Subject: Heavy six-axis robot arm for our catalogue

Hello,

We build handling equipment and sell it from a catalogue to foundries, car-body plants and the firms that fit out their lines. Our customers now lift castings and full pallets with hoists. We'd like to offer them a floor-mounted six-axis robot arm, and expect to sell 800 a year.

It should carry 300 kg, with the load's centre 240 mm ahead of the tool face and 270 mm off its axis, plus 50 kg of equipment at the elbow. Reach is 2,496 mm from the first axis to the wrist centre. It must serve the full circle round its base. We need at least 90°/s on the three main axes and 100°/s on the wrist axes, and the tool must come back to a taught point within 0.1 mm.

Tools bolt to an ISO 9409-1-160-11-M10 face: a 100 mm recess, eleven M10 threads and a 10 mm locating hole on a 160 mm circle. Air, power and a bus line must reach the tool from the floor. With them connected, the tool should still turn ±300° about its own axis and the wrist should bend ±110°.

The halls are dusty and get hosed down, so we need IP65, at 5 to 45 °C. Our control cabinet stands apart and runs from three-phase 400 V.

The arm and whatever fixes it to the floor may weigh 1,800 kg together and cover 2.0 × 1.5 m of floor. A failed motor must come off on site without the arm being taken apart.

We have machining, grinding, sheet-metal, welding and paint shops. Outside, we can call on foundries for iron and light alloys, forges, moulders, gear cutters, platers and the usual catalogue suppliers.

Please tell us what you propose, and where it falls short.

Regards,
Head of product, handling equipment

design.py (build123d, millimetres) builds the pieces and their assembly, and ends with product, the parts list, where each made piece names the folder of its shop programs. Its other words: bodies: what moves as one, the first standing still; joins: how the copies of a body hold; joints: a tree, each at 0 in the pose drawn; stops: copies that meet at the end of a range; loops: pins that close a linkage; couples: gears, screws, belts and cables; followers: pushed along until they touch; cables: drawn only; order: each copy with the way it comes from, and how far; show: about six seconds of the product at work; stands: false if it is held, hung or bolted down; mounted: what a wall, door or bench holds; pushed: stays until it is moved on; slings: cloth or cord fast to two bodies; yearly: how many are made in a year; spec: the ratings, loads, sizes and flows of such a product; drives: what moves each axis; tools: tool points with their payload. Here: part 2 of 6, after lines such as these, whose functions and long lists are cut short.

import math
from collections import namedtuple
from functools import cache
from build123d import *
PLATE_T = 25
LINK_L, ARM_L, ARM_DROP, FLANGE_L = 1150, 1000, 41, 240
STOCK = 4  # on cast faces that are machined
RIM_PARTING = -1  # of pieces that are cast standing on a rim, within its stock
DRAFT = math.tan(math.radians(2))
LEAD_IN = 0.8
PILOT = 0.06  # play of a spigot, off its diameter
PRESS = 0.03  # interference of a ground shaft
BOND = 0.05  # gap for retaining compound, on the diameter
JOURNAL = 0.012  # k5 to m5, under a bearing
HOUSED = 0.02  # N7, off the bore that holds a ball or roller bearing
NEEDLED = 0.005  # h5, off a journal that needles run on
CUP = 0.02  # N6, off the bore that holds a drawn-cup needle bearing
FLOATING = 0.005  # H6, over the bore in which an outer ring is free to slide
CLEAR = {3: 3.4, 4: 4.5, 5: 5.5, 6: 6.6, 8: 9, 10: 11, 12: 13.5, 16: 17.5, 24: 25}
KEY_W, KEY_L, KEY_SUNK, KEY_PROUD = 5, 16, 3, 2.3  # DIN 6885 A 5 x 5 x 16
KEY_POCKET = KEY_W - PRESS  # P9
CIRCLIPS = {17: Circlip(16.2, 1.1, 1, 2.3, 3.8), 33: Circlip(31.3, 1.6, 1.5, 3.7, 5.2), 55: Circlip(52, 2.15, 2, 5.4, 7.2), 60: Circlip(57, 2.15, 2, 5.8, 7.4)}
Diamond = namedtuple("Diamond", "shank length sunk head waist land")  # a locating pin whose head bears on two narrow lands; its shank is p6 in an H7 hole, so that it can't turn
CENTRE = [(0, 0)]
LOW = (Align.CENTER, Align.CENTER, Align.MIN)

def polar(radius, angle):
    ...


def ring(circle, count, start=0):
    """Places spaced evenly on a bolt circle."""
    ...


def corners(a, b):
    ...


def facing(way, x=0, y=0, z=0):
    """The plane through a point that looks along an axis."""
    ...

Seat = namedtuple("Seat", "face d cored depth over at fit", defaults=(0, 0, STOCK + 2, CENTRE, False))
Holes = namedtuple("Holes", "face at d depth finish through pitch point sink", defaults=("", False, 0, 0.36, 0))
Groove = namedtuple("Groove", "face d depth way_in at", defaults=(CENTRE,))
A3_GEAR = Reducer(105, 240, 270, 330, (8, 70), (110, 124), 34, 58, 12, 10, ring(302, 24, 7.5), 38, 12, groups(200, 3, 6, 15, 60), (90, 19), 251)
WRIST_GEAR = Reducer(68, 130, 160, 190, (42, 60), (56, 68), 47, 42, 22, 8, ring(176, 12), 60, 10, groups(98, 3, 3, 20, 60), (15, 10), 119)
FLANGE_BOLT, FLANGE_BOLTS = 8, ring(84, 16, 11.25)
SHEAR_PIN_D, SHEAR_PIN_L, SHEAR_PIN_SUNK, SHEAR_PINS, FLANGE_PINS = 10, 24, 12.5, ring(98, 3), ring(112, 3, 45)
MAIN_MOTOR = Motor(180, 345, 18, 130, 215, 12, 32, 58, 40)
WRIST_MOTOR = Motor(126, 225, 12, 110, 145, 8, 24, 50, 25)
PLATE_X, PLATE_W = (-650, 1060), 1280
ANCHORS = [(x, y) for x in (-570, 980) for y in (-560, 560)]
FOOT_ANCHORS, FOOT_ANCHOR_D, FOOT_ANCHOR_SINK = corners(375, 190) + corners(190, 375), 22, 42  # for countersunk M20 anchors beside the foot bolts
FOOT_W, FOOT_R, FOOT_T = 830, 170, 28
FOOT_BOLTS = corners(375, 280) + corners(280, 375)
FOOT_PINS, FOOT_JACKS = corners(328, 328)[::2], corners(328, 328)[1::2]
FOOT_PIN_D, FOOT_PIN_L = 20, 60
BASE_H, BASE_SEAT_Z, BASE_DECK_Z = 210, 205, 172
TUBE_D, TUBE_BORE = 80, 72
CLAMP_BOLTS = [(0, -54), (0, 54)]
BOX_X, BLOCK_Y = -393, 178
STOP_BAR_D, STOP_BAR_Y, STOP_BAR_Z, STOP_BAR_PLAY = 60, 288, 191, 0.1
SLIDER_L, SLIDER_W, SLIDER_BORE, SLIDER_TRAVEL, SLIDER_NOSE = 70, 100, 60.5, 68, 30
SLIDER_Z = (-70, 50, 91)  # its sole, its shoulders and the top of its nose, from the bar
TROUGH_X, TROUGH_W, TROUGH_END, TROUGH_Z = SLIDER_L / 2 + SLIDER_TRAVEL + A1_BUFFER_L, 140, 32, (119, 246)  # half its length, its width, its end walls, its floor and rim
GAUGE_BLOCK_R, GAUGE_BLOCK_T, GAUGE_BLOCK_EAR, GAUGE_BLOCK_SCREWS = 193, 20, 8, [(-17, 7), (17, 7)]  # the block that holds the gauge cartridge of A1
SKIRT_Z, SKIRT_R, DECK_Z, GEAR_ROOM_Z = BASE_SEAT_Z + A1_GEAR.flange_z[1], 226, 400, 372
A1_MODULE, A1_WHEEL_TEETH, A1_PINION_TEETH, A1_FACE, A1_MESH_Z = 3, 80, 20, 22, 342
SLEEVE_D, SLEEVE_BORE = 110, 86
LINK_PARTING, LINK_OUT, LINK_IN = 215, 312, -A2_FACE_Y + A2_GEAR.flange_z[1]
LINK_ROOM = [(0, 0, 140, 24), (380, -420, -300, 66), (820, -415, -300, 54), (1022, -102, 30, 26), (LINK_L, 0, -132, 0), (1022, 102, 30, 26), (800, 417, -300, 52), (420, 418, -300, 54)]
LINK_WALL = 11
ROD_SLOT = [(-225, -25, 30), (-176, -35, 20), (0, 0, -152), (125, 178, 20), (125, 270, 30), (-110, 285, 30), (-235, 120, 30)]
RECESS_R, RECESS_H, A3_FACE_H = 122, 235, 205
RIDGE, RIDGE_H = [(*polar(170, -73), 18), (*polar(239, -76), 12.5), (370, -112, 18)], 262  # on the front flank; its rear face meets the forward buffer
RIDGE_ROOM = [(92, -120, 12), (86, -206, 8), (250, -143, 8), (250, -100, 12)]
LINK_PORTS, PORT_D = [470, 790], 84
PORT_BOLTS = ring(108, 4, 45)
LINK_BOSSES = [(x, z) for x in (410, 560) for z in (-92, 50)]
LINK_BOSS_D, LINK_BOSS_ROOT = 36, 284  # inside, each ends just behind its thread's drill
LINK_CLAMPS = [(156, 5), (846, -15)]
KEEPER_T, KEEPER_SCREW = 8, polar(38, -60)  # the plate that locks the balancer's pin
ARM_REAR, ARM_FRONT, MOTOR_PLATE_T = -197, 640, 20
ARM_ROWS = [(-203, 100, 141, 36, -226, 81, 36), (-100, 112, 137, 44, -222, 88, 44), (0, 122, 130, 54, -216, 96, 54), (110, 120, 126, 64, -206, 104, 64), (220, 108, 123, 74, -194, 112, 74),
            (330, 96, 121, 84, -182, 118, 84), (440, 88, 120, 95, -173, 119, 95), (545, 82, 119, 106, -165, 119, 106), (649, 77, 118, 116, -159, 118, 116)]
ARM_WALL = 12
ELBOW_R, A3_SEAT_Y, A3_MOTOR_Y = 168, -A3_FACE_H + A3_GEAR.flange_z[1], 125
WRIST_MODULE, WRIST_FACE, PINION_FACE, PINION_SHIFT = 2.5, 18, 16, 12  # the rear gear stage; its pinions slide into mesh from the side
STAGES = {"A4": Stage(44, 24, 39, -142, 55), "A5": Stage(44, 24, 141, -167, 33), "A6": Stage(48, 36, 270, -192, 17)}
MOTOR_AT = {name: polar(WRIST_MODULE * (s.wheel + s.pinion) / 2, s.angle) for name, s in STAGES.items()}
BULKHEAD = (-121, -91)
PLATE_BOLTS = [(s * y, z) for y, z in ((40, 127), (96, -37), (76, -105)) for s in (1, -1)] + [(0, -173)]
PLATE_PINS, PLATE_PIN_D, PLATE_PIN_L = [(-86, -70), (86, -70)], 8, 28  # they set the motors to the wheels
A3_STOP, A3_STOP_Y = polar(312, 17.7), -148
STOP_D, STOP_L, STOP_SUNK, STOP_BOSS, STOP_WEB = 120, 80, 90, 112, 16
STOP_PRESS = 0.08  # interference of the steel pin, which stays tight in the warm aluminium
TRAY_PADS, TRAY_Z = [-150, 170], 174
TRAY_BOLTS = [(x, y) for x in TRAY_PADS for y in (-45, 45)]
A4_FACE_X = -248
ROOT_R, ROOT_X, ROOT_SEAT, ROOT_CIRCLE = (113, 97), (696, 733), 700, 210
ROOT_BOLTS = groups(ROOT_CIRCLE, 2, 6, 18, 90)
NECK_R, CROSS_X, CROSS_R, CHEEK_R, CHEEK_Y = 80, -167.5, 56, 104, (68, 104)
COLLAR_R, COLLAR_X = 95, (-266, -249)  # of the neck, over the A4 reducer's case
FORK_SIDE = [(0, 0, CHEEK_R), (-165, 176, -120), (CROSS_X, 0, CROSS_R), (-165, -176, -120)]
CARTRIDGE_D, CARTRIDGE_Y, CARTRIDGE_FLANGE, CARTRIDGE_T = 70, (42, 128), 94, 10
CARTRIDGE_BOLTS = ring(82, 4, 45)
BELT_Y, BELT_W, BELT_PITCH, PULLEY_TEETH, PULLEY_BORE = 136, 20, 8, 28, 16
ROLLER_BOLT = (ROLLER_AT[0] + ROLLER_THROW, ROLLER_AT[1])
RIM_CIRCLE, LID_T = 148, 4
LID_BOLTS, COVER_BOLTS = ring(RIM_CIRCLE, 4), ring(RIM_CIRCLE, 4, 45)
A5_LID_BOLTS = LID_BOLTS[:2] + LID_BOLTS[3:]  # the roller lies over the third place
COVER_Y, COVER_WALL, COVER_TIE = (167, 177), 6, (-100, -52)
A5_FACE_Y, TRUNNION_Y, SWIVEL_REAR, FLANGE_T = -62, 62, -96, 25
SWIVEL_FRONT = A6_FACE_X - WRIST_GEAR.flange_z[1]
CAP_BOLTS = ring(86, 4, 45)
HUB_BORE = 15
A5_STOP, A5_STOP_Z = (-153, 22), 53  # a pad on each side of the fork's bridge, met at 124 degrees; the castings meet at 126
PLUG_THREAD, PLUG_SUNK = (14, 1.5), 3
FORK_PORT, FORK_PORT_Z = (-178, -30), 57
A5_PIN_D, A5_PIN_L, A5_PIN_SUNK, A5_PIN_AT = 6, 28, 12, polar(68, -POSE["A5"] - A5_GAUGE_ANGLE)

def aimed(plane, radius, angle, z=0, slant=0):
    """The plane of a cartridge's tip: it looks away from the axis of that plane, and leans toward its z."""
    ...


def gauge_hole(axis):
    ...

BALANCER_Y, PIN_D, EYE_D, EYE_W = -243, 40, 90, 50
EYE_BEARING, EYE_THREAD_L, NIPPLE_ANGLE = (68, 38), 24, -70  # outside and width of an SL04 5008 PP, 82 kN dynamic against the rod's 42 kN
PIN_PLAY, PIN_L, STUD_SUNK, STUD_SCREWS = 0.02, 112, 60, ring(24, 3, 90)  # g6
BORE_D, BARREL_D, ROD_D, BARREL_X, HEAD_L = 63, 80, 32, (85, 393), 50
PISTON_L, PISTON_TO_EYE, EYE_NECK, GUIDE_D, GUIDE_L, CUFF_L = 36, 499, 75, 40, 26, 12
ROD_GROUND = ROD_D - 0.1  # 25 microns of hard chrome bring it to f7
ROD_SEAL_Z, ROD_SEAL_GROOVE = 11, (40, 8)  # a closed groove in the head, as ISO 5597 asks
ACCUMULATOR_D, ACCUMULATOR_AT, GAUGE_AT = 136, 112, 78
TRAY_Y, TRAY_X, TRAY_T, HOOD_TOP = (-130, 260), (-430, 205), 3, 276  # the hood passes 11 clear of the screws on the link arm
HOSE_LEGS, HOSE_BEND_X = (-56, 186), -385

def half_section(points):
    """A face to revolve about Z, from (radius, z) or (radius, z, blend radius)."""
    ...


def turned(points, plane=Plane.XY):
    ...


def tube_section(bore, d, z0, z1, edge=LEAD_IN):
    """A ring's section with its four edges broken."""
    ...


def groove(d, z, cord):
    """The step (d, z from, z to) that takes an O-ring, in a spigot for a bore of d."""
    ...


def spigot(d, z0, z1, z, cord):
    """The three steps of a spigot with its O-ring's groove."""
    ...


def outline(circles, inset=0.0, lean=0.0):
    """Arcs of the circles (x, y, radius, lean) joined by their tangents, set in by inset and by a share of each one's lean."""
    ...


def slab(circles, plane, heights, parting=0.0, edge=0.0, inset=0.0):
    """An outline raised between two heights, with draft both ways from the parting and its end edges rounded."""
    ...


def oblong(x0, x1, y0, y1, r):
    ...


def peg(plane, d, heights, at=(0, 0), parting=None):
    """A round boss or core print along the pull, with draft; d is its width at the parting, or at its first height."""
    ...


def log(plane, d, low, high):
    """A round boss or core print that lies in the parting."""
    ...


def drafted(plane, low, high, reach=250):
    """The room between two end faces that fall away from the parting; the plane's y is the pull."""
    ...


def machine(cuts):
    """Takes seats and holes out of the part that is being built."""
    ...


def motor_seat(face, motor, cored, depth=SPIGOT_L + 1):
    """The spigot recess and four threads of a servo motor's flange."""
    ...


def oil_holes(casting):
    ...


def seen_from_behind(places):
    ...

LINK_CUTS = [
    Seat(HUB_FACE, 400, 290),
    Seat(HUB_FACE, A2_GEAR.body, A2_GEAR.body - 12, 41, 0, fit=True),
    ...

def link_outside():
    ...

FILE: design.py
@cache
def link_cores():
    """The hollow of the shank, open at two ports and into the head's recess; and the slot for the balancer's rod."""
    side, top, bottom = facing("-Y"), LINK_OUT - LINK_WALL, LINK_IN + 2 + LINK_WALL
    with BuildPart() as room:
        add(Solid.make_loft([side.offset(h) * outline(LINK_ROOM, 0, lean) for h, lean in ((bottom, 0.3), (bottom + 12, 0.1), (LINK_PARTING, 0), (245, 0.07), (265, 0.27), (285, 0.58), (top, 0.9))], ruled=True))
        add(slab(RIDGE_ROOM, side, (LINK_IN + 22, RIDGE_H - 18), LINK_PARTING, 6))
        add(peg(side, 420, (140, LINK_IN + 60)), mode=Mode.SUBTRACT)
        add(peg(side, 470, (140, A3_FACE_H + 10), (LINK_L, 0)), mode=Mode.SUBTRACT)
        add([peg(side, LINK_BOSS_D, (LINK_BOSS_ROOT, 320), at, 320) for at in LINK_BOSSES], mode=Mode.SUBTRACT)
        add([slab([(x, z - 52, 18), (x, z + 52, 18)], side, (295, 320), 320) for x, z in LINK_CLAMPS], mode=Mode.SUBTRACT)
        add([peg(side, PORT_D + 2, (180, 110), (x, 0)) for x in LINK_PORTS])
        add(slab(oblong(920, 1060, -46, 46, 16), side, (RECESS_H + 8, top - 2), RECESS_H + 8, 6))
        add(turned([(0, RECESS_H + STOCK), (RECESS_R - 3, RECESS_H + STOCK, 5), (RECESS_R, LINK_OUT + 1), (RECESS_R - 2, LINK_OUT + 45), (0, LINK_OUT + 45)], facing("-Y", LINK_L)))
    return [room.part, slab(ROD_SLOT, side, (-BALANCER_Y - EYE_W / 2 - 4, -BALANCER_Y + EYE_W / 2 + 4), LINK_PARTING)]


def make_link_arm():
    with BuildPart() as link:
        add(link_outside())
        add(link_cores(), mode=Mode.SUBTRACT)
        machine(LINK_CUTS + oil_holes("link") + gauge_hole("A3"))
    return link.part


# ---------------------------------------------------------------- Arm housing
ARM_REAR_FACE, ARM_FRONT_FACE = facing("-X", ARM_REAR, z=-ARM_DROP), facing("+X", ARM_FRONT, z=-ARM_DROP)
A3_SEAT_FACE, A3_MOTOR_FACE = facing("-Y", y=A3_SEAT_Y), facing("+Y", y=A3_MOTOR_Y)
A3_STOP_FACE = facing("-Y", A3_STOP[0], A3_STOP_Y, A3_STOP[1])
A3_WET_BOLT = min(at for at in A3_GEAR.case_at if at[1] > 0)  # its hole opens into the rear gear room, and its thread is sealed
ARM_CUTS = [
    Seat(A3_SEAT_FACE, 2 * ELBOW_R + 14, 240, over=STOCK + 4),
    Seat(A3_SEAT_FACE, A3_GEAR.body, A3_GEAR.body - 12, 36, 0, fit=True),
    Holes(A3_SEAT_FACE, [at for at in A3_GEAR.case_at if at != A3_WET_BOLT], 10, 21, "tap"),
    Holes(A3_SEAT_FACE, [A3_WET_BOLT], 10, 22, "tap", True),
    Seat(A3_STOP_FACE, STOP_BOSS, STOP_BAR_D - 14),
    Seat(A3_STOP_FACE, STOP_BAR_D, STOP_BAR_D - 16, STOP_SUNK, 0, fit=True),
    Seat(A3_SEAT_FACE.offset(-41), 35, 0, 7, 2, fit=True),
    Seat(A3_SEAT_FACE.offset(-48), 28, 0, 12, 0),
    Seat(A3_MOTOR_FACE, 270, 50, over=17),
    *motor_seat(A3_MOTOR_FACE, MAIN_MOTOR, 50),
    Seat(ARM_REAR_FACE, 430, 90, over=STOCK + 6),
    Seat(facing("-X", BULKHEAD[0], z=-ARM_DROP), 104, 70, over=2),
    Seat(facing("-X", BULKHEAD[0], z=-ARM_DROP), 90 - HOUSED, 70, 19, 0, fit=True),  # 1 deeper than its bearing, which floats as the arm warms
    Seat(facing("-X", BULKHEAD[0] + 19, z=-ARM_DROP), 80, 70, 8, 0),
    Holes(ARM_REAR_FACE, seen_from_behind(PLATE_BOLTS), 8, 16, "tap"),
    Holes(ARM_REAR_FACE, seen_from_behind(PLATE_PINS), PLATE_PIN_D, PLATE_PIN_L / 2, "ream"),
    Seat(ARM_FRONT_FACE.offset(3), 250, 140, over=STOCK + 6),
    Seat(ARM_FRONT_FACE.offset(3), 2 * ROOT_R[0], 140, 3, 0, fit=True),
    Holes(ARM_FRONT_FACE, ROOT_BOLTS, 8, 22, "tap"),
    Seat(facing("+Z", z=TRAY_Z), 150, at=[(x, 0) for x in TRAY_PADS]),
    Holes(facing("+Z", z=TRAY_Z), TRAY_BOLTS, 8, 14, "tap"),
]


def arm_section(row, wall=0.0):
    """The arm's outline across x; top and bottom are crowned for draft"""
    x, top, top_w, top_r, bottom, bottom_w, bottom_r = row
    high, low = (top_w - top_r, top - top_r, top_r), (bottom_w - bottom_r, bottom + bottom_r, bottom_r)
    wire = outline([high, (-high[0], *high[1:]), (-low[0], *low[1:]), low], wall)
    start = (wire.edges()[0].length + wire.edges()[1].length / 2) / wire.length
    points = [wire.position_at((start + k / 36) % 1) for k in range(36)]
    middle = (top + bottom) / 2
    crown = lambda p: 1.2 * DRAFT * min(abs(p.X), high[0] if p.Y > middle else low[0]) * (p.Y - middle) / (top - middle)
    return Wire([Edge.make_spline([Vector(x, p.X, p.Y - crown(p)) for p in points], periodic=True, parameters=list(range(37)))])


@cache
def arm_outside():
    side = facing("+Y")
    with BuildPart() as arm:
        add(Solid.make_loft([arm_section(row) for row in ARM_ROWS]))
        add(drafted(Plane(Plane.YZ.origin, x_dir=(0, 0, 1), z_dir=(1, 0, 0)), ARM_REAR - 5, ARM_FRONT + 8), mode=Mode.INTERSECT)
        add(turned([(0, A3_SEAT_Y - STOCK), (ELBOW_R - 2, A3_SEAT_Y - STOCK), (ELBOW_R + 2, -5), (ELBOW_R + 2, 0), (150, 96, 40), (128, A3_MOTOR_Y + STOCK + 4), (0, A3_MOTOR_Y + STOCK + 4)], side))
        add([slab(oblong(x - 20, x + 20, 60, TRAY_Z + STOCK + 1, 8), facing("-Y"), (-62, 62), 0, 5) for x in TRAY_PADS])
        add(peg(facing("-Y"), STOP_BOSS, (0, STOCK - A3_STOP_Y), A3_STOP))
        add(peg(A3_STOP_FACE, STOP_BAR_D - 7, (STOCK, STOCK - STOP_SUNK), parting=STOCK), mode=Mode.SUBTRACT)
        add(turned([(0, -150), (131, -150), (129, A3_SEAT_Y + 41, 3), (0, A3_SEAT_Y + 41)], side), mode=Mode.SUBTRACT)  # room for the A3 reducer
    return arm.part


@cache
def arm_cores():
    """The hollow from the rear gear room to the wrist, with a bulkhead for the outer shaft's bearing and one under the stop."""
    side, along = facing("+Y"), facing("+X", z=-ARM_DROP)
    shifts = {name: PINION_SHIFT / 2 * (name != "A6") for name in STAGES}
    pinions = [(*polar(math.hypot(*MOTOR_AT[name]) + shifts[name], s.angle), WRIST_MODULE * (s.pinion / 2 + 1) + 5 + shifts[name]) for name, s in STAGES.items()]
    with BuildPart() as room:
        add(Solid.make_loft([arm_section(row, ARM_WALL) for row in ARM_ROWS]))
        add(turned([(0, -84), (ELBOW_R - 10, -84, 8), (ELBOW_R - 8, 0), (140, 92, 12), (0, 92)], side))
        add(turned([(0, -160), (ELBOW_R + 12, -160), (ELBOW_R + 12, A3_SEAT_Y + 53, 10), (0, A3_SEAT_Y + 53)], side), mode=Mode.SUBTRACT)
        add(turned([(0, 160), (136, 160), (136, A3_MOTOR_Y - 30, 10), (0, A3_MOTOR_Y - 30)], side), mode=Mode.SUBTRACT)
        add(peg(facing("-Y"), STOP_BOSS - 14, (160, -A3_STOP_Y - STOP_SUNK - 16), A3_STOP), mode=Mode.SUBTRACT)
        add(turned(tube_section(120, 500, A3_STOP[0] - STOP_WEB / 2, A3_STOP[0] + STOP_WEB / 2, 3), along), mode=Mode.SUBTRACT)
        with Locations((BULKHEAD[1], 0, 0)):
            Box(ARM_FRONT - 34 - BULKHEAD[1], 600, 600, align=(Align.MIN, Align.CENTER, Align.CENTER), mode=Mode.INTERSECT)
        add(peg(side, 64, (70, A3_MOTOR_Y + 45)))
        add(log(along, 176, ARM_FRONT - 50, ARM_FRONT + 70))
        add(log(along, 72, BULKHEAD[0] - 10, BULKHEAD[1] + 10))
        extrude(along.offset(STAGES["A4"].x - 2) * Face(outline(pinions)), STAGES["A4"].x - 2 - ARM_REAR + 55, dir=(-1, 0, 0))
        extrude(along.offset(BULKHEAD[0] - 1) * Face(outline([pinions[0], (0, 0, 66)], 1)), 30, dir=(-1, 0, 0))
    return [room.part]


def make_arm_housing():
    with BuildPart() as arm:
        add(arm_outside())
        add(arm_cores(), mode=Mode.SUBTRACT)
        machine(ARM_CUTS + oil_holes("arm"))
    return arm.part


# ---------------------------------------------------------------- Wrist fork, swivel housing and belt cover
NECK_FACE = facing("-X", A4_FACE_X)
CHEEK_FACES = {side: facing(way, y=side * CHEEK_Y[1]) for side, way in ((-1, "-Y"), (1, "+Y"))}
CROSS_FACES = {side: facing(way, CROSS_X, side * CHEEK_Y[1]) for side, way in ((-1, "-Y"), (1, "+Y"))}
A5_STOP_FACES = [facing(way, *A5_STOP, side * A5_STOP_Z) for way, side in (("+Z", 1), ("-Z", -1))]
A5_STOP_HOLES = [Holes(face, CENTRE, 6, 10, "tap") for face in A5_STOP_FACES]
FORK_CUTS = [
    *[cut for side in (-1, 1) for cut in (
        Seat(CHEEK_FACES[side], 270, 130, over=STOCK + 3),
        Seat(CROSS_FACES[side], 170, 40, over=STOCK + 3),
        Seat(CHEEK_FACES[side], WRIST_GEAR.body, WRIST_GEAR.body - 10, 40, 0, fit=True),
        Seat(CROSS_FACES[side], CARTRIDGE_D, CARTRIDGE_D - 8, 66, 0, fit=True),
        Holes(CHEEK_FACES[side], WRIST_GEAR.case_at, 8, 16, "tap"),
        Holes(CROSS_FACES[side], CARTRIDGE_BOLTS, 6, 12, "tap"),
        Holes(CHEEK_FACES[side], [COVER_TIE, ROLLER_BOLT], 6, 14, "tap"))],
    Seat(facing("-X", COLLAR_X[0]), 2 * COLLAR_R + 14, 140, over=STOCK + 2),
    Seat(facing("-X", COLLAR_X[0]), WRIST_GEAR.body + 2, 60, A4_FACE_X - 3 - COLLAR_X[0], 0),
    Seat(NECK_FACE.offset(3), WRIST_GEAR.carrier, 60, 3, 0, fit=True),
    Seat(NECK_FACE, 80, 70, 21, 0, fit=True),
    Holes(NECK_FACE, WRIST_GEAR.at, WRIST_GEAR.bolt, 17, "tap"),
    Holes(NECK_FACE, SHEAR_PINS, SHEAR_PIN_D, SHEAR_PIN_SUNK),
]


@cache
def fork_outside():
    inner, outer = CHEEK_Y[0], CHEEK_Y[1] + STOCK + 1.5
    plan = [(120, -outer + 9, 9), (120, -inner - 9, 9), (-152, -inner + 12, -12), (-152, inner - 12, -12), (120, inner + 9, 9), (120, outer - 9, 9), (-240, outer - 9, 9), (-240, -outer + 9, 9)]
    with BuildPart() as fork:
        add(slab(plan, Plane.XY, (-110, 110)))
        extrude(facing("-Y") * Face(outline(FORK_SIDE)), 120, both=True, mode=Mode.INTERSECT)
        add(log(facing("+Y", CROSS_X), 2 * CROSS_R - 13, -inner - 9, inner + 9))
        add([peg(Plane.XY, 26, (-A5_STOP_Z, A5_STOP_Z), A5_STOP, 0), peg(Plane.XY, 32, (-FORK_PORT_Z, FORK_PORT_Z), FORK_PORT, 0)])
        rear = COLLAR_X[0] - STOCK
        add(turned([(0, rear - 3), (COLLAR_R, rear - 3), (COLLAR_R, COLLAR_X[1], 2), (NECK_R, COLLAR_X[1] + 5), (NECK_R, -216, 20), (50, -172), (0, -172)], facing("+X")) & drafted(facing("+X"), rear - 1, 0))
    return fork.part


@cache
def fork_cores():
    """The crossing bores for the mitre gears, and the two cheeks' bores."""
    with BuildPart() as core:
        add(log(facing("+Y", CROSS_X), CARTRIDGE_D - 8, -150, 150))
        add(turned([(0, -41), (30, -41), (37.5, -36), (37.5, 36), (30, 41), (0, 41)], facing("+Y", CROSS_X)))
        add(log(facing("+X"), 73, A4_FACE_X - 50, CROSS_X))
        add(log(facing("+X"), WRIST_GEAR.body + 2 - 2 * STOCK, COLLAR_X[0] - 45, A4_FACE_X - 3 - STOCK))
    return [core.part, log(facing("+Y"), WRIST_GEAR.body - 8, -150, 150)]


def make_fork():
    with BuildPart() as fork:
        add(fork_outside())
        add(fork_cores(), mode=Mode.SUBTRACT)
        machine(FORK_CUTS + oil_holes("fork") + A5_STOP_HOLES + gauge_hole("A4") + gauge_hole("A5"))
    return fork.part


SWIVEL_FACE, SWIVEL_SEAT = facing("+X", SWIVEL_FRONT), facing("+X", CHEEK_Y[1])
A5_FACE, TRUNNION_FACE, CAP_FACE = facing("-Y", y=A5_FACE_Y), facing("+Y", y=TRUNNION_Y), facing("-X", SWIVEL_REAR)
SWIVEL_CUTS = [
    Seat(SWIVEL_FACE, 204, 140, over=STOCK + 3),
    Seat(SWIVEL_FACE, WRIST_GEAR.body, 140, 10, 0, fit=True),
    Seat(SWIVEL_SEAT, CARTRIDGE_FLANGE + 4, 50, over=SWIVEL_FRONT - CHEEK_Y[1] - 24),
    Seat(SWIVEL_SEAT, CARTRIDGE_D, CARTRIDGE_D - 8, 66, 0, fit=True),
    Holes(SWIVEL_SEAT, CARTRIDGE_BOLTS, 6, 12, "tap"),
    Holes(SWIVEL_FACE, WRIST_GEAR.case_at, 8, 15, "tap"),
    Seat(A5_FACE.offset(3), 164, over=STOCK + 4),
    Seat(A5_FACE.offset(3), WRIST_GEAR.carrier, 0, 3, 0, fit=True),
    Holes(A5_FACE, WRIST_GEAR.at, WRIST_GEAR.bolt, 16.5, "tap"),
    Holes(A5_FACE, SHEAR_PINS, SHEAR_PIN_D, SHEAR_PIN_SUNK),
    Holes(A5_FACE, CENTRE, 12, 26, through=True),  # the A5 reducer shares this housing's oil
    Seat(TRUNNION_FACE, 164, 50, over=STOCK + 5),
    Seat(TRUNNION_FACE, CARTRIDGE_D, CARTRIDGE_D - 8, 26, 0, fit=True),
    Holes(TRUNNION_FACE, CARTRIDGE_BOLTS, 6, 12, "tap"),
    Holes(TRUNNION_FACE, [A5_PIN_AT], A5_PIN_D, A5_PIN_SUNK, "ream"),
    Seat(CAP_FACE, 124, 50, over=STOCK + 3),
    Seat(CAP_FACE, CARTRIDGE_D, CARTRIDGE_D - 8, 8, 0, fit=True),
    Holes(CAP_FACE, CAP_BOLTS, 6, 12, "tap"),
]


@cache
def swivel_outside():
    front, rear = SWIVEL_FRONT + STOCK, SWIVEL_REAR - STOCK
    with BuildPart() as swivel:
        add(turned([(0, rear - 2), (54, rear - 2), (60, -60, 60), (61, 102, 20), (96, 136, 10), (96, front + 2), (0, front + 2)], facing("+X")) & drafted(facing("+X"), rear - 1, front + 1))
        add(log(facing("+Y"), 150, -80, 80) & drafted(facing("+Y"), A5_FACE_Y - 4 - STOCK, TRUNNION_Y + STOCK + 1))
    return swivel.part


@cache
def swivel_cores():
    """The bores that cross at the wrist centre, and the room for the A6 reducer's input."""
    bore, front = CARTRIDGE_D / 2 - 4, SWIVEL_FRONT + 50
    with BuildPart() as core:
        add(turned([(0, SWIVEL_REAR - 47), (bore, SWIVEL_REAR - 45), (bore, -78), (38, -70), (38, 36), (bore, 41), (bore, CHEEK_Y[1] + STOCK), (45, CHEEK_Y[1] + STOCK), (46, 126),
                    (75, SWIVEL_FRONT - 16), (75, front), (0, front + 3)], facing("+X")))
        add(turned([(0, 0), (37.5, 0), (37.5, 36), (bore - 0.5, 41), (bore - 0.5, 110), (0, 112)], facing("+Y")))
    return [core.part]


def make_swivel_housing():
    with BuildPart() as swivel:
        add(swivel_outside())
        add(swivel_cores(), mode=Mode.SUBTRACT)
        machine(SWIVEL_CUTS + oil_holes("swivel"))
    return swivel.part


# The cover stands on z = 0, with the A5 axis at its origin.
COVER_H, DOME_H = (y - CHEEK_Y[1] for y in COVER_Y)
COVER_STEP = -A5_FACE_Y + WRIST_GEAR.length + LID_T - CHEEK_Y[1]  # its four bosses stand on the reducer's lid
COVER_SEAT = 57

COVER_CUTS = [
    Seat(facing("-Z"), 276, 170, over=STOCK + 1),
    Seat(facing("-Z", CROSS_X), 170, over=STOCK + 1),
    Seat(facing("-Z", z=COVER_STEP), 24, at=COVER_BOLTS, over=STOCK + 1),
    Seat(facing("+Z", z=COVER_SEAT), 12, at=COVER_BOLTS + [COVER_TIE], over=DOME_H - COVER_SEAT + 1),
    Holes(facing("+Z", z=COVER_SEAT), COVER_BOLTS, CLEAR[6], COVER_SEAT - COVER_STEP, through=True),
    Holes(facing("+Z", z=COVER_SEAT), [COVER_TIE], CLEAR[6], COVER_SEAT, through=True),
]


@cache
def cover_outside():
    with BuildPart() as cover:
        add(slab(FORK_SIDE, Plane.XY, (RIM_PARTING, COVER_H), RIM_PARTING, 10, -1))
        add(slab(FORK_SIDE, Plane.XY, (-STOCK, RIM_PARTING), RIM_PARTING, inset=-1))
        revolve(half_section([(0, 30), (CHEEK_R - 2, 30), (CHEEK_R - 3, DOME_H - 6, 12), (50, DOME_H, 100), (0, DOME_H)]), Axis.Z)
    return cover.part


@cache
def cover_cores():
    with BuildPart() as core:
        add(slab(FORK_SIDE, Plane.XY, (-30, COVER_H - COVER_WALL), RIM_PARTING, 5, COVER_WALL - 1))
        revolve(half_section([(0, 40), (CHEEK_R - 8, 40), (CHEEK_R - 8.5, DOME_H - 6 - COVER_WALL, 8), (50, DOME_H - COVER_WALL), (0, DOME_H - COVER_WALL)]), Axis.Z)
        add([peg(Plane.XY, 19, (DOME_H, COVER_STEP - STOCK), at) for at in COVER_BOLTS], mode=Mode.SUBTRACT)
        add(peg(Plane.XY, 19, (DOME_H, -STOCK), COVER_TIE), mode=Mode.SUBTRACT)
        add(slab(BELT_PATH[:2], Plane.XY, (RIM_PARTING, ROLLER_TOP + 1), RIM_PARTING, inset=-7.5))  # one boss is flat toward the belt
    return [core.part]


def make_belt_cover():
    with BuildPart() as cover:
        add(cover_outside())
        add(cover_cores(), mode=Mode.SUBTRACT)
        machine(COVER_CUTS)
    return cover.part


# ---------------------------------------------------------------- Turned pieces: each section is (radius, z)
def stepped(*steps, bore=(), edge=LEAD_IN):
    """A section from outer steps (d, z from, z to) and inner ones, every outside edge broken."""
    def side(steps, out):
        points = []
        for k, (d, z0, z1) in enumerate(steps):
            before, after = (steps[n][0] if 0 <= n < len(steps) else -out * math.inf for n in (k - 1, k + 1))
            cut0, cut1 = (min(edge, out * (d - other) / 4) * (out * (d - other) > 0) for other in (before, after))
            points += [(d / 2 - out * cut0, z0)] + [(d / 2, z0 + cut0)] * (cut0 > 0) + [(d / 2, z1 - cut1)] * (cut1 > 0) + [(d / 2 - out * cut1, z1)]
        return points
    return side(steps, 1) + (side(bore, -1)[::-1] if bore else [(0, steps[-1][2]), (0, steps[0][1])])


def keyway(bore, width=KEY_W, proud=KEY_PROUD):
    """Broaches a hub of the part that is being built, toward +x."""
    Box(bore / 2 + proud, width, 600, align=(Align.MIN, Align.CENTER, Align.CENTER), mode=Mode.SUBTRACT)


def key_seat(d, z, width=KEY_POCKET):
    """The pocket for a key in a shaft, on its +x side."""
    with BuildSketch(Plane((d / 2 - KEY_SUNK, 0, z), x_dir=(0, 0, 1), z_dir=(1, 0, 0))) as seat:
        SlotCenterToCenter(KEY_L - KEY_W, width)
    return seat.sketch


BACKLASH = 0.04  # off each tooth, whose flanks are ground after hardening


def teeth(module, count):
    """An involute wheel's outline, 20 degrees, with a tooth on +x."""
    pitch_r = module * count / 2
    base, root, tip = pitch_r * math.cos(math.radians(20)), pitch_r - 1.25 * module, pitch_r + module
    involute = lambda r: math.tan(math.acos(base / max(r, base))) - math.acos(base / max(r, base))
    half = lambda r: math.degrees((math.pi * module - 2 * BACKLASH) / (4 * pitch_r) + involute(pitch_r) - involute(r))
    low, edges = max(root, base), []
    for k in range(count):
        at = lambda r, side, tooth=k: Vector(*polar(r, 360 * tooth / count + side * half(r)))
        radii = [low + (tip - low) * f for f in (0, 0.15, 0.4, 0.7, 1)]
        edges += [Edge.make_line(at(root, -1), at(low, -1))] if low > root else []
        edges += [Edge.make_spline([at(r, -1) for r in radii]), Edge.make_three_point_arc(at(tip, -1), at(tip, 0), at(tip, 1)), Edge.make_spline([at(r, 1) for r in radii[::-1]])]
        edges += [Edge.make_line(at(low, 1), at(root, 1))] if low > root else []
        edges += [Edge.make_three_point_arc(at(root, 1), at(root, 0, k + 0.5), at(root, -1, k + 1))]
    return Face(Wire(edges))


# The teeth lie at the far end of the hub
Spur = namedtuple("Spur", "module count face length hub bore key_w key_proud holes", defaults=((),))
SHAFT_SHOULDER = 8
WRIST_MOTOR_X = ARM_REAR - MOTOR_PLATE_T
SHRUNK = {"A4": PRESS, "A5": PRESS, "A6": 0.02}
PULLER_HOLES = [Holes(facing("+Z", z=WRIST_FACE), ring(80, 2, 90), 8, WRIST_FACE, "tap", True)]
SPURS = {
    "A1 wheel": Spur(A1_MODULE, A1_WHEEL_TEETH, A1_FACE, A1_FACE, 0, SLEEVE_D, 10, 3.3),
    "A1 pinion": Spur(A1_MODULE, A1_PINION_TEETH, A1_FACE + 4, DECK_Z - SHAFT_SHOULDER - A1_MESH_Z + 2, 50, MAIN_MOTOR.shaft, 10, 3.3),
    **{f"{name} wheel": Spur(WRIST_MODULE, s.wheel, WRIST_FACE, WRIST_FACE, 0, s.seat - SHRUNK[name], KEY_W, KEY_PROUD, PULLER_HOLES) for name, s in STAGES.items()},
    **{f"{name} pinion": Spur(WRIST_MODULE, s.pinion, PINION_FACE, s.x + WRIST_FACE - WRIST_MOTOR_X - SHAFT_SHOULDER, 38, WRIST_MOTOR.shaft, 8, 3.3) for name, s in STAGES.items()},
}


def spur_blank(gear):
    rim = (gear.module * (gear.count + 2), gear.length - gear.face, gear.length)
    return stepped(*[(gear.hub, 0, rim[1])] * bool(gear.hub), rim, bore=[(gear.bore, 0, gear.length)], edge=0.5)


def make_spur(name):
    gear = SPURS[name]
    with BuildPart() as spur:
        extrude(Plane.XY.offset(gear.length - gear.face) * teeth(gear.module, gear.count), gear.face, dir=(0, 0, 1))
        if gear.hub:
            revolve(half_section(stepped((gear.hub, 0, gear.length - 2), edge=0.5)), Axis.Z)
        r = gear.bore / 2
        revolve(half_section([(0, 0), (r + 0.5, 0), (r, 0.5), (r, gear.length - 0.5), (r + 0.5, gear.length), (0, gear.length)]), Axis.Z, mode=Mode.SUBTRACT)
        keyway(gear.bore, gear.key_w, gear.key_proud)
        machine(gear.holes)
    return spur.part


# The three wrist shafts lie one inside the other; z is the arm's x. Each has its keys as (diameter, z), and its circlips as (diameter, z of the face that they hold, side).
# The middle one is pressed together from two lengths, over the ball bearing that locates the inner one and raises its whirling speed to 5000 rpm, against 3470 run.
Shaft = namedtuple("Shaft", "section keys clips", defaults=((),))
APEX = ARM_L + CROSS_X
A4_FACE, A5_END = ARM_L + A4_FACE_X, APEX - 32
SOCKET_X = (A4_FACE - 100, A4_FACE - 74)
PINION_BORE, SHIM_T = 34, 0.5  # the shim is chosen to set the depth of the small mitre pair
X4, X5, X6 = (STAGES[name].x for name in STAGES)
TAIL4, TAIL5, TAIL6 = X4 - 5, X5 - 4, X6 - 3
NEEDLE4, NEEDLE5 = X4 + WRIST_FACE + 8, X5 + WRIST_FACE + 8  # the rear needle bearings lie ahead of the wheels, clear of their squeeze
STEADY_X, SPLICE_D, SPLICE_X, SPLICE_PRESS = 463, 30, (470, 520), 0.05  # the splice holds 270 N m, against 55
SEAL_TRACK = (CARTRIDGE_Y[0] + 12, CARTRIDGE_Y[0] + 26)
SHAFTS = {
    "A4 shaft": Shaft(stepped((55 + JOURNAL, TAIL4, BULKHEAD[1] + 2), (56, BULKHEAD[1] + 2, SOCKET_X[0]), (55 + PRESS, *SOCKET_X), bore=[(42.6, TAIL4, NEEDLE4), (42 - CUP, NEEDLE4, NEEDLE4 + 20), (41, NEEDLE4 + 20, SOCKET_X[1])], edge=0.5),
                      [(55, X4 + WRIST_FACE / 2), (55, SOCKET_X[1] - 12)], [(55, X4, -1)]),
    "A5 shaft": Shaft(stepped((33, TAIL5, X5 + WRIST_FACE), (35 - NEEDLED, X5 + WRIST_FACE, NEEDLE4 + 22), (36, NEEDLE4 + 22, SPLICE_X[1]), edge=0.5,
                              bore=[(23.6, TAIL5, NEEDLE5), (23 - CUP, NEEDLE5, NEEDLE5 + 12), (22, NEEDLE5 + 12, STEADY_X - 3), (26, STEADY_X - 3, STEADY_X), (SPLICE_D, STEADY_X, SPLICE_X[1])]),
                      [(33, X5 + WRIST_FACE / 2)], [(33, X5, -1)]),
    "A5 shaft end": Shaft(stepped((SPLICE_D + SPLICE_PRESS, *SPLICE_X), (36, SPLICE_X[1], A4_FACE), (35 + JOURNAL, A4_FACE, A4_FACE + 21), (PINION_BORE + PRESS, A4_FACE + 21, A5_END), edge=0.5,
                                  bore=[(26, SPLICE_X[0], SPLICE_X[0] + 3), (22, SPLICE_X[0] + 3, A5_END - 15), (23 - CUP, A5_END - 15, A5_END)]), [(PINION_BORE, A5_END - 12)]),
    "A6 shaft": Shaft(stepped((17, TAIL6, A5_END + 1 - SHIM_T), (HUB_BORE + PRESS, A5_END + 1 - SHIM_T, APEX - 13), edge=0.3),  # h6 shafting, hardened, ground and straightened as sold
                      [(17, X6 + WRIST_FACE / 2), (HUB_BORE, APEX - 22)], [(17, X6, -1), (17, X6 + WRIST_FACE, 1), (17, STEADY_X, -1), (17, SPLICE_X[0], 1)]),
    "Cross shaft": Shaft(stepped((HUB_BORE + PRESS, 24, CARTRIDGE_Y[0]), (17 + JOURNAL, CARTRIDGE_Y[0], SEAL_TRACK[0]), (20, *SEAL_TRACK), (21, SEAL_TRACK[1], CARTRIDGE_Y[1] - 12),
                                 (17 + JOURNAL, CARTRIDGE_Y[1] - 12, CARTRIDGE_Y[1]), (PULLEY_BORE + PRESS, CARTRIDGE_Y[1], 156), edge=0.5), [(HUB_BORE, 33), (PULLEY_BORE, 145)]),
}


def clip_groove(d, z, side):
    """The step (d, z from, z to) that takes a circlip."""
    return CIRCLIPS[d].root, *sorted((z, z + side * CIRCLIPS[d].slot))


def make_shaft(name):
    section, keys, clips = SHAFTS[name]
    with BuildPart() as shaft:
        revolve(half_section(section), Axis.Z)
        for root, z0, z1 in (clip_groove(*clip) for clip in clips):
            revolve(half_section([(root / 2, z0), (root, z0), (root, z1), (root / 2, z1)]), Axis.Z, mode=Mode.SUBTRACT)
        for d, z in keys:
            extrude(key_seat(d, z), KEY_SUNK + 1, mode=Mode.SUBTRACT)
    return shaft.part


CORD, CARTRIDGE_RING_Z, CAP_RING_Z, LID_RING_Z = 2, 52, -3.5, WRIST_GEAR.length - 4


def lid_section(hub, bore):
    """Closes a wrist reducer's input side; z is the reducer's."""
    z0, z1 = WRIST_GEAR.length - 8, WRIST_GEAR.length
    return stepped(*spigot(2 * WRIST_GEAR.race[1], z0, z1, LID_RING_Z, CORD), (WRIST_GEAR.body, z1, z1 + LID_T), *hub, bore=[(125, z0, z1), *bore], edge=0.5)


# Both outer rings slide in their seats. The bearing behind the mitre gear takes its thrust, and the other has 0.2 of float
CARTRIDGE_SEATS = [(40 + FLOATING, CARTRIDGE_Y[0], CARTRIDGE_Y[0] + 12), (40 + FLOATING, CARTRIDGE_Y[1] - 12.2, CARTRIDGE_Y[1])]


def cartridge_section(flange_z, outer_end):
    (z0, z1), (inner, outer) = CARTRIDGE_Y, CARTRIDGE_SEATS
    return stepped(*spigot(CARTRIDGE_D, z0, flange_z, CARTRIDGE_RING_Z, CORD), (CARTRIDGE_FLANGE, flange_z, flange_z + CARTRIDGE_T), (outer_end, flange_z + CARTRIDGE_T, z1), bore=[inner, (34, inner[2], outer[1]), outer], edge=0.5)


A4_FLANGE_X = [A4_FACE - z for z in WRIST_GEAR.flange_z]
TOOL_CIRCLE, TOOL_D, TOOL_RECESS = 160, 200, (100, 8)  # ISO 9409-1-160-11-M10
TOOL_BOLTS, TOOL_PIN = ring(TOOL_CIRCLE, 12)[1:], ring(TOOL_CIRCLE, 12)[:1]
TOOL_DIAMOND = Diamond(10.02, 20, 10, 9.98, 7, 2)  # the recess centres the tool, and this pin, relieved toward it, only clocks it; its head is f7
CAP_T, ROD_THREAD, CAP_THREAD = 8, 24, 66
# The room behind the balancer's piston breathes through a sintered filter in the rim of the cap, which keeps dirt from the bore
VENT_D, VENT_R, VENT_X, BREATHER_THREAD, BREATHER_SHANK = 3, 27.5, (EYE_NECK + BARREL_X[0]) / 2, 5, 5
BREATHER_FACE = facing("-Y", y=-BARREL_D / 2, z=VENT_X)
ROD_L, ROD_LAND, ROD_LAND_Z, ROD_RING_Z = PISTON_TO_EYE - EYE_NECK, 26, 23, 30  # an O-ring in this land of the rod seals the piston
ROD_GROOVE = groove(ROD_LAND, ROD_RING_Z, CORD)
STUD_COLLAR = (EYE_W + 1 - EYE_BEARING[1]) / 2 - 0.2
STUD_END = EYE_W + 1 - STUD_COLLAR
TUBE_L = DECK_Z - BASE_SEAT_Z + 22
LID_Z = WRIST_GEAR.length + LID_T
# The bearing in the A4 lid locates the outer wrist shaft. It lies between a shoulder and a snap ring SB 90, which has no lugs to rub on its inner ring
SNAP_ROOT, SNAP_SLOT, SNAP_T, SNAP_W, SNAP_GAP = 91.8, 2.7, 2.5, 3.4, 8
SNAP_Z, LID_END = LID_Z + 10, LID_Z + 24
BAR_D, BAR_CLIP_X = STOP_BAR_D - STOP_BAR_PLAY, TROUGH_X + TROUGH_END + 5
BAR_END, BAR_GROOVES = BAR_CLIP_X + 9, [clip_groove(STOP_BAR_D, side * BAR_CLIP_X, side) for side in (-1, 1)]
# Each is a section and the holes drilled in it afterwards.
ROUNDS = {
    "Cable tube": (stepped((TUBE_D + PRESS, 0, TUBE_L), bore=[(TUBE_BORE, 0, TUBE_L)], edge=1.2), []),
    "Wrist root": ([(ROOT_R[0] - 1, ARM_FRONT), (ROOT_R[0] - PILOT / 2, ARM_FRONT + 1), (ROOT_R[0] - PILOT / 2, ROOT_X[0]), (ROOT_R[1], ROOT_X[1] - 2), (ROOT_R[1] - 2, ROOT_X[1]),
                    *stepped((300, 0, 1), bore=[(WRIST_GEAR.flange + 1, ARM_FRONT, A4_FLANGE_X[0]), (WRIST_GEAR.body, A4_FLANGE_X[0], ROOT_X[1])])[4:]],
                   [Holes(facing("-Z", z=A4_FLANGE_X[0]), WRIST_GEAR.case_at, 8, 14, "tap"), Holes(facing("-Z", z=ARM_FRONT), seen_from_behind(ROOT_BOLTS), CLEAR[8], ROOT_SEAT - ARM_FRONT, through=True),
                    Seat(facing("+Z", z=ROOT_SEAT), 15, over=ROOT_X[1] - ROOT_SEAT, at=ROOT_BOLTS)]),
    "Cartridge": (cartridge_section(CHEEK_Y[1], 56), [Holes(facing("+Z", z=CHEEK_Y[1] + CARTRIDGE_T), CARTRIDGE_BOLTS, CLEAR[6], CARTRIDGE_T, through=True)]),
    "Trunnion": (cartridge_section(TRUNNION_Y, CARTRIDGE_D + PRESS), [Holes(facing("+Z", z=TRUNNION_Y + CARTRIDGE_T), CARTRIDGE_BOLTS, CLEAR[6], CARTRIDGE_T, through=True)]),
    "Bearing hub": (stepped((WRIST_GEAR.body - PILOT, -22, 0), (WRIST_GEAR.flange, 0, 18), (WRIST_GEAR.body, 18, COVER_STEP), bore=[(90, -22, -2), (100, -2, 0), (110 - HOUSED, 0, COVER_STEP)]),
                    [Holes(facing("+Z", z=18), WRIST_GEAR.case_at, CLEAR[8], 18, through=True), Holes(facing("+Z", z=COVER_STEP), COVER_BOLTS, 6, 15, "tap")]),
    "A4 lid": (lid_section([(104, LID_Z, LID_END)], [(85, WRIST_GEAR.length, LID_Z), (90 - HOUSED, LID_Z, LID_END)]),
               [Groove(facing("+Z", z=SNAP_Z + SNAP_SLOT), SNAP_ROOT, SNAP_SLOT, 90), Holes(facing("+Z", z=LID_Z), LID_BOLTS, CLEAR[6], LID_T, through=True)]),
    "A5 lid": (lid_section([], [(32, WRIST_GEAR.length, LID_Z)]), [Holes(facing("+Z", z=LID_Z), A5_LID_BOLTS + COVER_BOLTS, CLEAR[6], LID_T, through=True)]),
    "Swivel cap": (stepped(*spigot(CARTRIDGE_D, -7.5, 0, CAP_RING_Z, CORD), (104, 0, CAP_T), edge=0.5),
                   [Holes(facing("+Z", z=CAP_T), CAP_BOLTS, CLEAR[6], CAP_T, through=True), Seat(facing("+Z", z=CAP_T), 11, depth=4, over=1, at=CAP_BOLTS)]),
    "Tool flange": (stepped((TOOL_D, 0, FLANGE_T), bore=[(WRIST_GEAR.carrier, 0, 3), (40, 3, FLANGE_T - TOOL_RECESS[1]), (TOOL_RECESS[0], FLANGE_T - TOOL_RECESS[1], FLANGE_T)]),
                    [Holes(facing("+Z", z=FLANGE_T), TOOL_BOLTS, 10, FLANGE_T, "tap", True), Holes(facing("+Z", z=FLANGE_T), TOOL_PIN, 10, FLANGE_T, "ream", True),
                     Holes(facing("+Z", z=FLANGE_T - TOOL_RECESS[1]), FLANGE_BOLTS, CLEAR[FLANGE_BOLT], 14, through=True), Seat(facing("+Z", z=FLANGE_T - TOOL_RECESS[1]), 14, depth=8, over=1, at=FLANGE_BOLTS),
                     Holes(facing("-Z", z=3), FLANGE_PINS, SHEAR_PIN_D, SHEAR_PIN_SUNK, point=0.6), *gauge_hole("A6")]),
    "Stop bar": ([(BAR_D / 2 - 1, -BAR_END), (BAR_D / 2, 1 - BAR_END), *[(d / 2, z) for root, z0, z1 in BAR_GROOVES for d, z in ((BAR_D, z0), (root, z0), (root, z1), (BAR_D, z1))],
                  (BAR_D / 2, BAR_END - 1), (BAR_D / 2 - 1, BAR_END), (0, BAR_END), (0, -BAR_END)], []),
    # Its head keeps the buffer on, and its thread takes a puller
    "Stop pin": (stepped((STOP_BAR_D + STOP_PRESS, -STOP_SUNK, STOP_L), (STOP_BAR_D + 12, STOP_L, STOP_L + 6), edge=1), [Holes(facing("+Z", z=STOP_L + 6), CENTRE, 16, 24, "tap", point=0.6)]),
    "Balancer pin": (stepped((PIN_D - PIN_PLAY, -PIN_L, 0), edge=1), [Holes(facing("+Z"), CENTRE, 12, 20, "tap", point=0.6)]),
    # A screw from behind draws the stud's collar against the column
    "Balancer stud": (stepped((PIN_D + PRESS, -STUD_SUNK, 0), (56, 0, STUD_COLLAR), (PIN_D - PIN_PLAY, STUD_COLLAR, STUD_END), edge=1),
                      [Holes(facing("-Z", z=-STUD_SUNK), CENTRE, 16, 32, "tap", point=0.6), Holes(facing("+Z", z=STUD_END), STUD_SCREWS, 8, 15, "tap", point=0.6)]),
    "Balancer barrel": (stepped((BARREL_D - 0.1, BARREL_X[0], BARREL_X[1] + 8), bore=[(CAP_THREAD, BARREL_X[0], BARREL_X[0] + 26), (BORE_D, BARREL_X[0] + 26, BARREL_X[1] + 8)]), []),
    "Balancer cap": (stepped((ROD_THREAD, EYE_NECK - EYE_THREAD_L, EYE_NECK - 4), (ROD_THREAD - 3, EYE_NECK - 4, EYE_NECK), (BARREL_D, EYE_NECK, BARREL_X[0]), (CAP_THREAD - 3, BARREL_X[0], BARREL_X[0] + 4), (CAP_THREAD, BARREL_X[0] + 4, BARREL_X[0] + 20), edge=1.5),
                     [Holes(BREATHER_FACE, CENTRE, BREATHER_THREAD, BREATHER_SHANK + 1, "tap", point=0.6), Holes(BREATHER_FACE, CENTRE, VENT_D + 0.5, BARREL_D / 2 - VENT_R + 2, point=0.6),
                      Holes(facing("+Z", z=BARREL_X[0] + 20), [(0, -VENT_R)], VENT_D, BARREL_X[0] + 20 - VENT_X, point=0.6)]),
    "Balancer rod": (stepped((ROD_THREAD, 1, ROD_LAND_Z - 3), (ROD_THREAD - 3, ROD_LAND_Z - 3, ROD_LAND_Z), (ROD_LAND - 0.05, ROD_LAND_Z, ROD_GROOVE[1]), ROD_GROOVE, (ROD_LAND - 0.05, ROD_GROOVE[2], PISTON_L),
                             (ROD_GROUND, PISTON_L, ROD_L), (ROD_THREAD - 3, ROD_L, ROD_L + 4), (ROD_THREAD, ROD_L + 4, ROD_L + EYE_THREAD_L), edge=0.3), []),
    "Rod guide": (stepped((GUIDE_D - BOND, -GUIDE_L, 0), (GUIDE_D + 4, 0, CUFF_L), bore=[(ROD_D, -GUIDE_L, CUFF_L)]), []),
    "Piston": (stepped((BORE_D - 0.1, 0, 14), (BORE_D - 9, 14, 22), (BORE_D - 0.1, 22, PISTON_L), edge=0.3)[:-2]
               + [(ROD_LAND / 2 + 0.7, PISTON_L), (ROD_LAND / 2, PISTON_L - 2), (ROD_LAND / 2, ROD_LAND_Z - 1), (ROD_THREAD / 2, ROD_LAND_Z - 2), (ROD_THREAD / 2, 0.3), (ROD_THREAD / 2 + 0.3, 0)], []),
}


def make_round(name):
    section, cuts = ROUNDS[name]
    with BuildPart() as piece:
        revolve(half_section(section), Axis.Z)
        machine(cuts)
    return piece.part


# ---------------------------------------------------------------- Plates: an outline, a thickness, holes that are cut with it and those machined after
Plate = namedtuple("Plate", "outline thickness cut machined")
MOTOR_PLATE_BORES = list(MOTOR_AT.values())
PORT_GAUGE, PORT_ACCUMULATOR = (12, 1.5), (18, 1.5)
HEAD_HALF_W, HEAD_END, SPOT = 26, ACCUMULATOR_AT + 27, 3
# Every port has a spot face for its seal, sunk below the cut edge or the rolled skin
HEAD_PLUG_FACES = [facing(way, y=side * (HEAD_END - SPOT), z=HEAD_L / 2) for way, side in (("+Y", 1), ("-Y", -1))]
GAUGE_FACE, ACCUMULATOR_FACE = facing("-X", SPOT - HEAD_HALF_W, GAUGE_AT, HEAD_L / 2), facing("-Z", z=1)
ACCUMULATOR_PORTS = [(0, -ACCUMULATOR_AT), (0, ACCUMULATOR_AT)]
NIPPLE_FACE = aimed(Plane.XY, EYE_D / 2, NIPPLE_ANGLE, EYE_W / 2)
BLOCK_H, BLOCK_T, BLOCK_SCREW = 28, 20, (17, 18)
HOLDER_Y, HOLDER_BOLTS, HOLDER_CLAMP = -150, [(272, -25), (272, 25)], (176, -75)


def head_half(side):
    return [(side * x, side * y, r) for x, y, r in ((0, 0, 50), (HEAD_HALF_W + 12, 54, -12), (HEAD_HALF_W - 10, HEAD_END - 10, 10), (10 - HEAD_HALF_W, HEAD_END - 10, 10), (-HEAD_HALF_W - 12, 54, -12))]


def slider_half(side):
    (sole, shoulder, top), body, nose = SLIDER_Z, SLIDER_L / 2, SLIDER_NOSE / 2
    return [(side * x, y, r) for x, y, r in ((body - 4, sole + 4, 4), (body - 4, shoulder - 4, 4), (nose + 8, shoulder + 8, -8), (nose - 4, top - 4, 4))]


PLATES = {
    "Floor plate": Plate(oblong(*PLATE_X, -PLATE_W / 2, PLATE_W / 2, 8), PLATE_T, [(at, 26) for at in ANCHORS],
                         [Holes(facing("+Z", z=PLATE_T), FOOT_BOLTS, 24, PLATE_T, "tap", True), Holes(facing("+Z", z=PLATE_T), FOOT_PINS, FOOT_PIN_D, PLATE_T, "ream", True),
                          Holes(facing("+Z", z=PLATE_T), FOOT_ANCHORS, FOOT_ANCHOR_D, PLATE_T, through=True, sink=FOOT_ANCHOR_SINK)]),
    "Motor plate": Plate([(105, 105, 36), (-105, 105, 36), (-111, 10, 24), (-45, -149, 36), (45, -149, 36), (111, 10, 24)], MOTOR_PLATE_T, [(at, WRIST_MOTOR.spigot - 3) for at in MOTOR_PLATE_BORES],
                         [Seat(facing("-Z"), WRIST_MOTOR.spigot, WRIST_MOTOR.spigot - 4, MOTOR_PLATE_T, 0, seen_from_behind(MOTOR_PLATE_BORES), True),
                          Holes(facing("-Z"), [(u + a, b - v) for u, v in MOTOR_PLATE_BORES for a, b in ring(WRIST_MOTOR.circle, 4, 45)], 8, 13, "tap"),
                          Holes(facing("-Z"), seen_from_behind(PLATE_BOLTS), CLEAR[8], MOTOR_PLATE_T, through=True), Seat(facing("-Z"), 14, 0, 9, 0, seen_from_behind(PLATE_BOLTS)),
                          Holes(facing("-Z"), seen_from_behind(PLATE_PINS), PLATE_PIN_D + 0.03, MOTOR_PLATE_T, "ream", True)]),
    "Balancer eye": Plate([(0, 0, EYE_D / 2), (EYE_NECK - 5, -17, 5), (EYE_NECK - 5, 17, 5)], EYE_W, [],
                          [Seat(facing("+Z", z=EYE_W), EYE_BEARING[0] - HOUSED, 0, (EYE_W + EYE_BEARING[1]) / 2, 0, fit=True), Seat(facing("+Z", z=(EYE_W - EYE_BEARING[1]) / 2), 62, 0, (EYE_W - EYE_BEARING[1]) / 2, 0),
                           Holes(facing("+X", EYE_NECK, z=EYE_W / 2), CENTRE, ROD_THREAD, EYE_THREAD_L + 3, "tap", pitch=2), Holes(NIPPLE_FACE, CENTRE, 6, (EYE_D - EYE_BEARING[0]) / 2, "tap", True)]),
    "Pin keeper": Plate([(0, 0, 28), (*KEEPER_SCREW, 14)], KEEPER_T, [((0, 0), CLEAR[12]), (KEEPER_SCREW, CLEAR[8])], []),
    "Stud keeper": Plate([(0.5, 0, 28), (-0.5, 0, 28)], KEEPER_T, [(at, CLEAR[8]) for at in STUD_SCREWS], []),
    "Stop slider": Plate(slider_half(1) + slider_half(-1)[::-1], SLIDER_W, [], [Holes(facing("+X", SLIDER_L / 2, z=SLIDER_W / 2), CENTRE, SLIDER_BORE, SLIDER_L, through=True)]),
    "Gauge block": Plate([(21, 2, 2), (21, GAUGE_BLOCK_EAR - 2, 2), (11, GAUGE_BLOCK_EAR + 2, -2), (7, 13, 2), (-7, 13, 2), (-11, GAUGE_BLOCK_EAR + 2, -2), (-21, GAUGE_BLOCK_EAR - 2, 2), (-21, 2, 2)], GAUGE_BLOCK_T, [],
                          [*gauge_hole("A1"), *[Holes(facing("+Y", u, GAUGE_BLOCK_EAR, v), CENTRE, CLEAR[5], GAUGE_BLOCK_EAR, through=True) for u, v in GAUGE_BLOCK_SCREWS]]),
    "Balancer head": Plate(head_half(1) + head_half(-1), HEAD_L, [],
                           [Seat(facing("-Z"), BARREL_D, 0, 8, 0, fit=True), Seat(facing("-Z", z=8), ROD_D + 0.4, 0, HEAD_L - GUIDE_L - 7, 0, fit=True),
                            Groove(facing("-Z", z=ROD_SEAL_Z), *ROD_SEAL_GROOVE, ROD_D + 0.4), Seat(facing("+Z", z=HEAD_L), GUIDE_D, 0, GUIDE_L, 0, fit=True), Holes(facing("-Z", z=8), [(0, -27), (0, 27)], 6, 19),
                            Seat(ACCUMULATOR_FACE, 40, over=2, at=ACCUMULATOR_PORTS), Holes(ACCUMULATOR_FACE, ACCUMULATOR_PORTS, PORT_ACCUMULATOR[0], 16, "tap", pitch=PORT_ACCUMULATOR[1]),
                            *[cut for face in HEAD_PLUG_FACES for cut in (Seat(face, 30, over=SPOT + 2), Holes(face, CENTRE, 10, HEAD_END - SPOT - 25), Holes(face, CENTRE, PLUG_THREAD[0], 12, "tap", pitch=PLUG_THREAD[1]))],
                            Seat(GAUGE_FACE, 24, over=SPOT + 2), Holes(GAUGE_FACE, CENTRE, PORT_GAUGE[0], 15, "tap", pitch=PORT_GAUGE[1])]),
    "Hood block": Plate(oblong(-12, 26, 0, BLOCK_H, 2), BLOCK_T, [],
                        [Holes(facing("+Y", y=BLOCK_H, z=BLOCK_T / 2), CENTRE, CLEAR[8], BLOCK_H, through=True), Holes(facing("+Z", z=BLOCK_T), [BLOCK_SCREW], 5, BLOCK_T, "tap", True)]),
    "Port cover": Plate([(0.5, 0, 62.5), (-0.5, 0, 62.5)], 3, [(at, CLEAR[6]) for at in PORT_BOLTS], []),
    "Hose holder": Plate([(272, 25, 16), (225, 10, 30), (128, -75, 18), (230, -75, 22), (272, -25, 16)], 8, [(at, CLEAR[8]) for at in HOLDER_BOLTS],
                         [Holes(facing("+Z", z=8), [(HOLDER_CLAMP[0] + v, HOLDER_CLAMP[1]) for _, v in CLAMP_BOLTS], 8, 8, "tap", True)]),
}


def make_plate(name):
    plate = PLATES[name]
    with BuildPart() as piece:
        extrude(Face(outline(plate.outline)), plate.thickness, dir=(0, 0, 1))
        for at, d in plate.cut:
            with Locations(at):
                Cylinder(d / 2, plate.thickness, align=LOW, mode=Mode.SUBTRACT)
        machine(plate.machined)
    return piece.part


# ---------------------------------------------------------------- Folded sheet
# The web lies on z = 0. A flange rises from its edge a to b (the web on the left), with a bend radius of `radius`;
# its own outline and holes are measured along that edge from a, and outward from the end of the bend.
Sheet = namedtuple("Sheet", "thickness radius web holes flanges")
Flange = namedtuple("Flange", "a b angle rim holes")
Opening = namedtuple("Opening", "at d tap length", defaults=(False, 0))

PANEL_LEAN, PANEL_X, PANEL_L, BOX_HALF_W, BOX_TOP, BOX_FRONT = 16, -540, 274, 188, 305, -283
PANEL = Plane((PANEL_X, 0, FOOT_T + 6 + 6 * math.sin(math.radians(PANEL_LEAN))), x_dir=(0, 1, 0), z_dir=(*polar(1, -PANEL_LEAN)[:1], 0, polar(1, -PANEL_LEAN)[1]))
PANEL_FOOT_X = PANEL.from_local_coords((0, 0, 6)).X
PANEL_SCREWS = [(20, 14), (230, 14)]
CLINCH_HOLE = 6.4
POWER_AT, DATA_AT, PROBE_AT, EARTH_AT, GLANDS_AT = (10, 90), (120, 70), (120, 120), (75, 30), [(-130, y) for y in (55, 125, 195)]
POWER_HOLES, POWER_FLANGE, POWER_WINDOW = corners(16, 65), (43, 140), (35, 112)  # a bulkhead housing of size 24 B
POWER_BOLTS = [(POWER_AT[0] + u, POWER_AT[1] + v) for u, v in POWER_HOLES]
# The sealed shell behind it has a grommet for each motor's lead and one for the earth lead
MAIN_LEAD, WRIST_LEAD, SIGNAL_LEAD, EARTH_LEAD = 15.5, 11.5, 6, 5
SHELL_H, SHELL_WAYS = 32, [*[((-10, v), MAIN_LEAD) for v in (-40, -20, 0)], *[((10, v), WRIST_LEAD) for v in (-32, -16, 0)], ((10, -45), EARTH_LEAD)]
BOARD_AT, BOARD_SIZE, BOARD_T, STANDOFF_H = (50, 215), (170, 84), 2.4, 10
BOARD_BOLTS = corners(80, 37)
RESOLVER_SOCKETS, DATA_SOCKET, PROBE_SOCKET = [(-62.5 + 25 * k, 24) for k in range(6)], (50, -24), (26, -34)

BOARD_SOCKETS, PLUG_L, PLUG_GRIP = RESOLVER_SOCKETS + [DATA_SOCKET, PROBE_SOCKET], 36, 9
CASE_SIZE, CASE_WALL, CASE_BOLTS, CASE_GASKET, SOCKET_H = (186, 100, 36), 2.5, corners(100, 30), (2, 1.4), 14  # the board's box, its gasket free and fitted
HOOD_SCREWS = [PANEL.from_local_coords((0, 12 + u, 6 + v)) for u, v in PANEL_SCREWS] + [Vector(BOX_X + BLOCK_SCREW[0], 0, FOOT_T + BLOCK_SCREW[1])]
HOOD_REAR = PANEL.from_local_coords((0, PANEL_L - 6, 0)).X
HOOD_SIDE = [(HOOD_REAR - 3, BOX_TOP - 4), (-551, 4), (-421, 4), (-421, 35), (-335, 35), (-297, 51), (BOX_FRONT - 4, 60), (BOX_FRONT - 4, BOX_TOP - 4)]
SPARE_SCREWS, LID_SCREWS = [(-420, 288), (-335, 288)], [(x, y) for x in (70, 190) for y in (-110, 240)]  # screws with nuts, where further equipment can be fixed to the hoods
TRAY_SCREWS, TRAY_RIM = (-330, -30, 170), 24
LID_X = (-370, 207)
LID_SIDE = [(LID_X[0], HOOD_TOP - 4), (-362, 236), (-530, 138), (-530, 118), (-150, 118), (-112, 176), (220, 176), (LID_X[1], HOOD_TOP - 4)]
TRAY_CLAMPS, CONDUIT_CLAMP = [(116, y) for y in HOSE_LEGS], (170, 188)
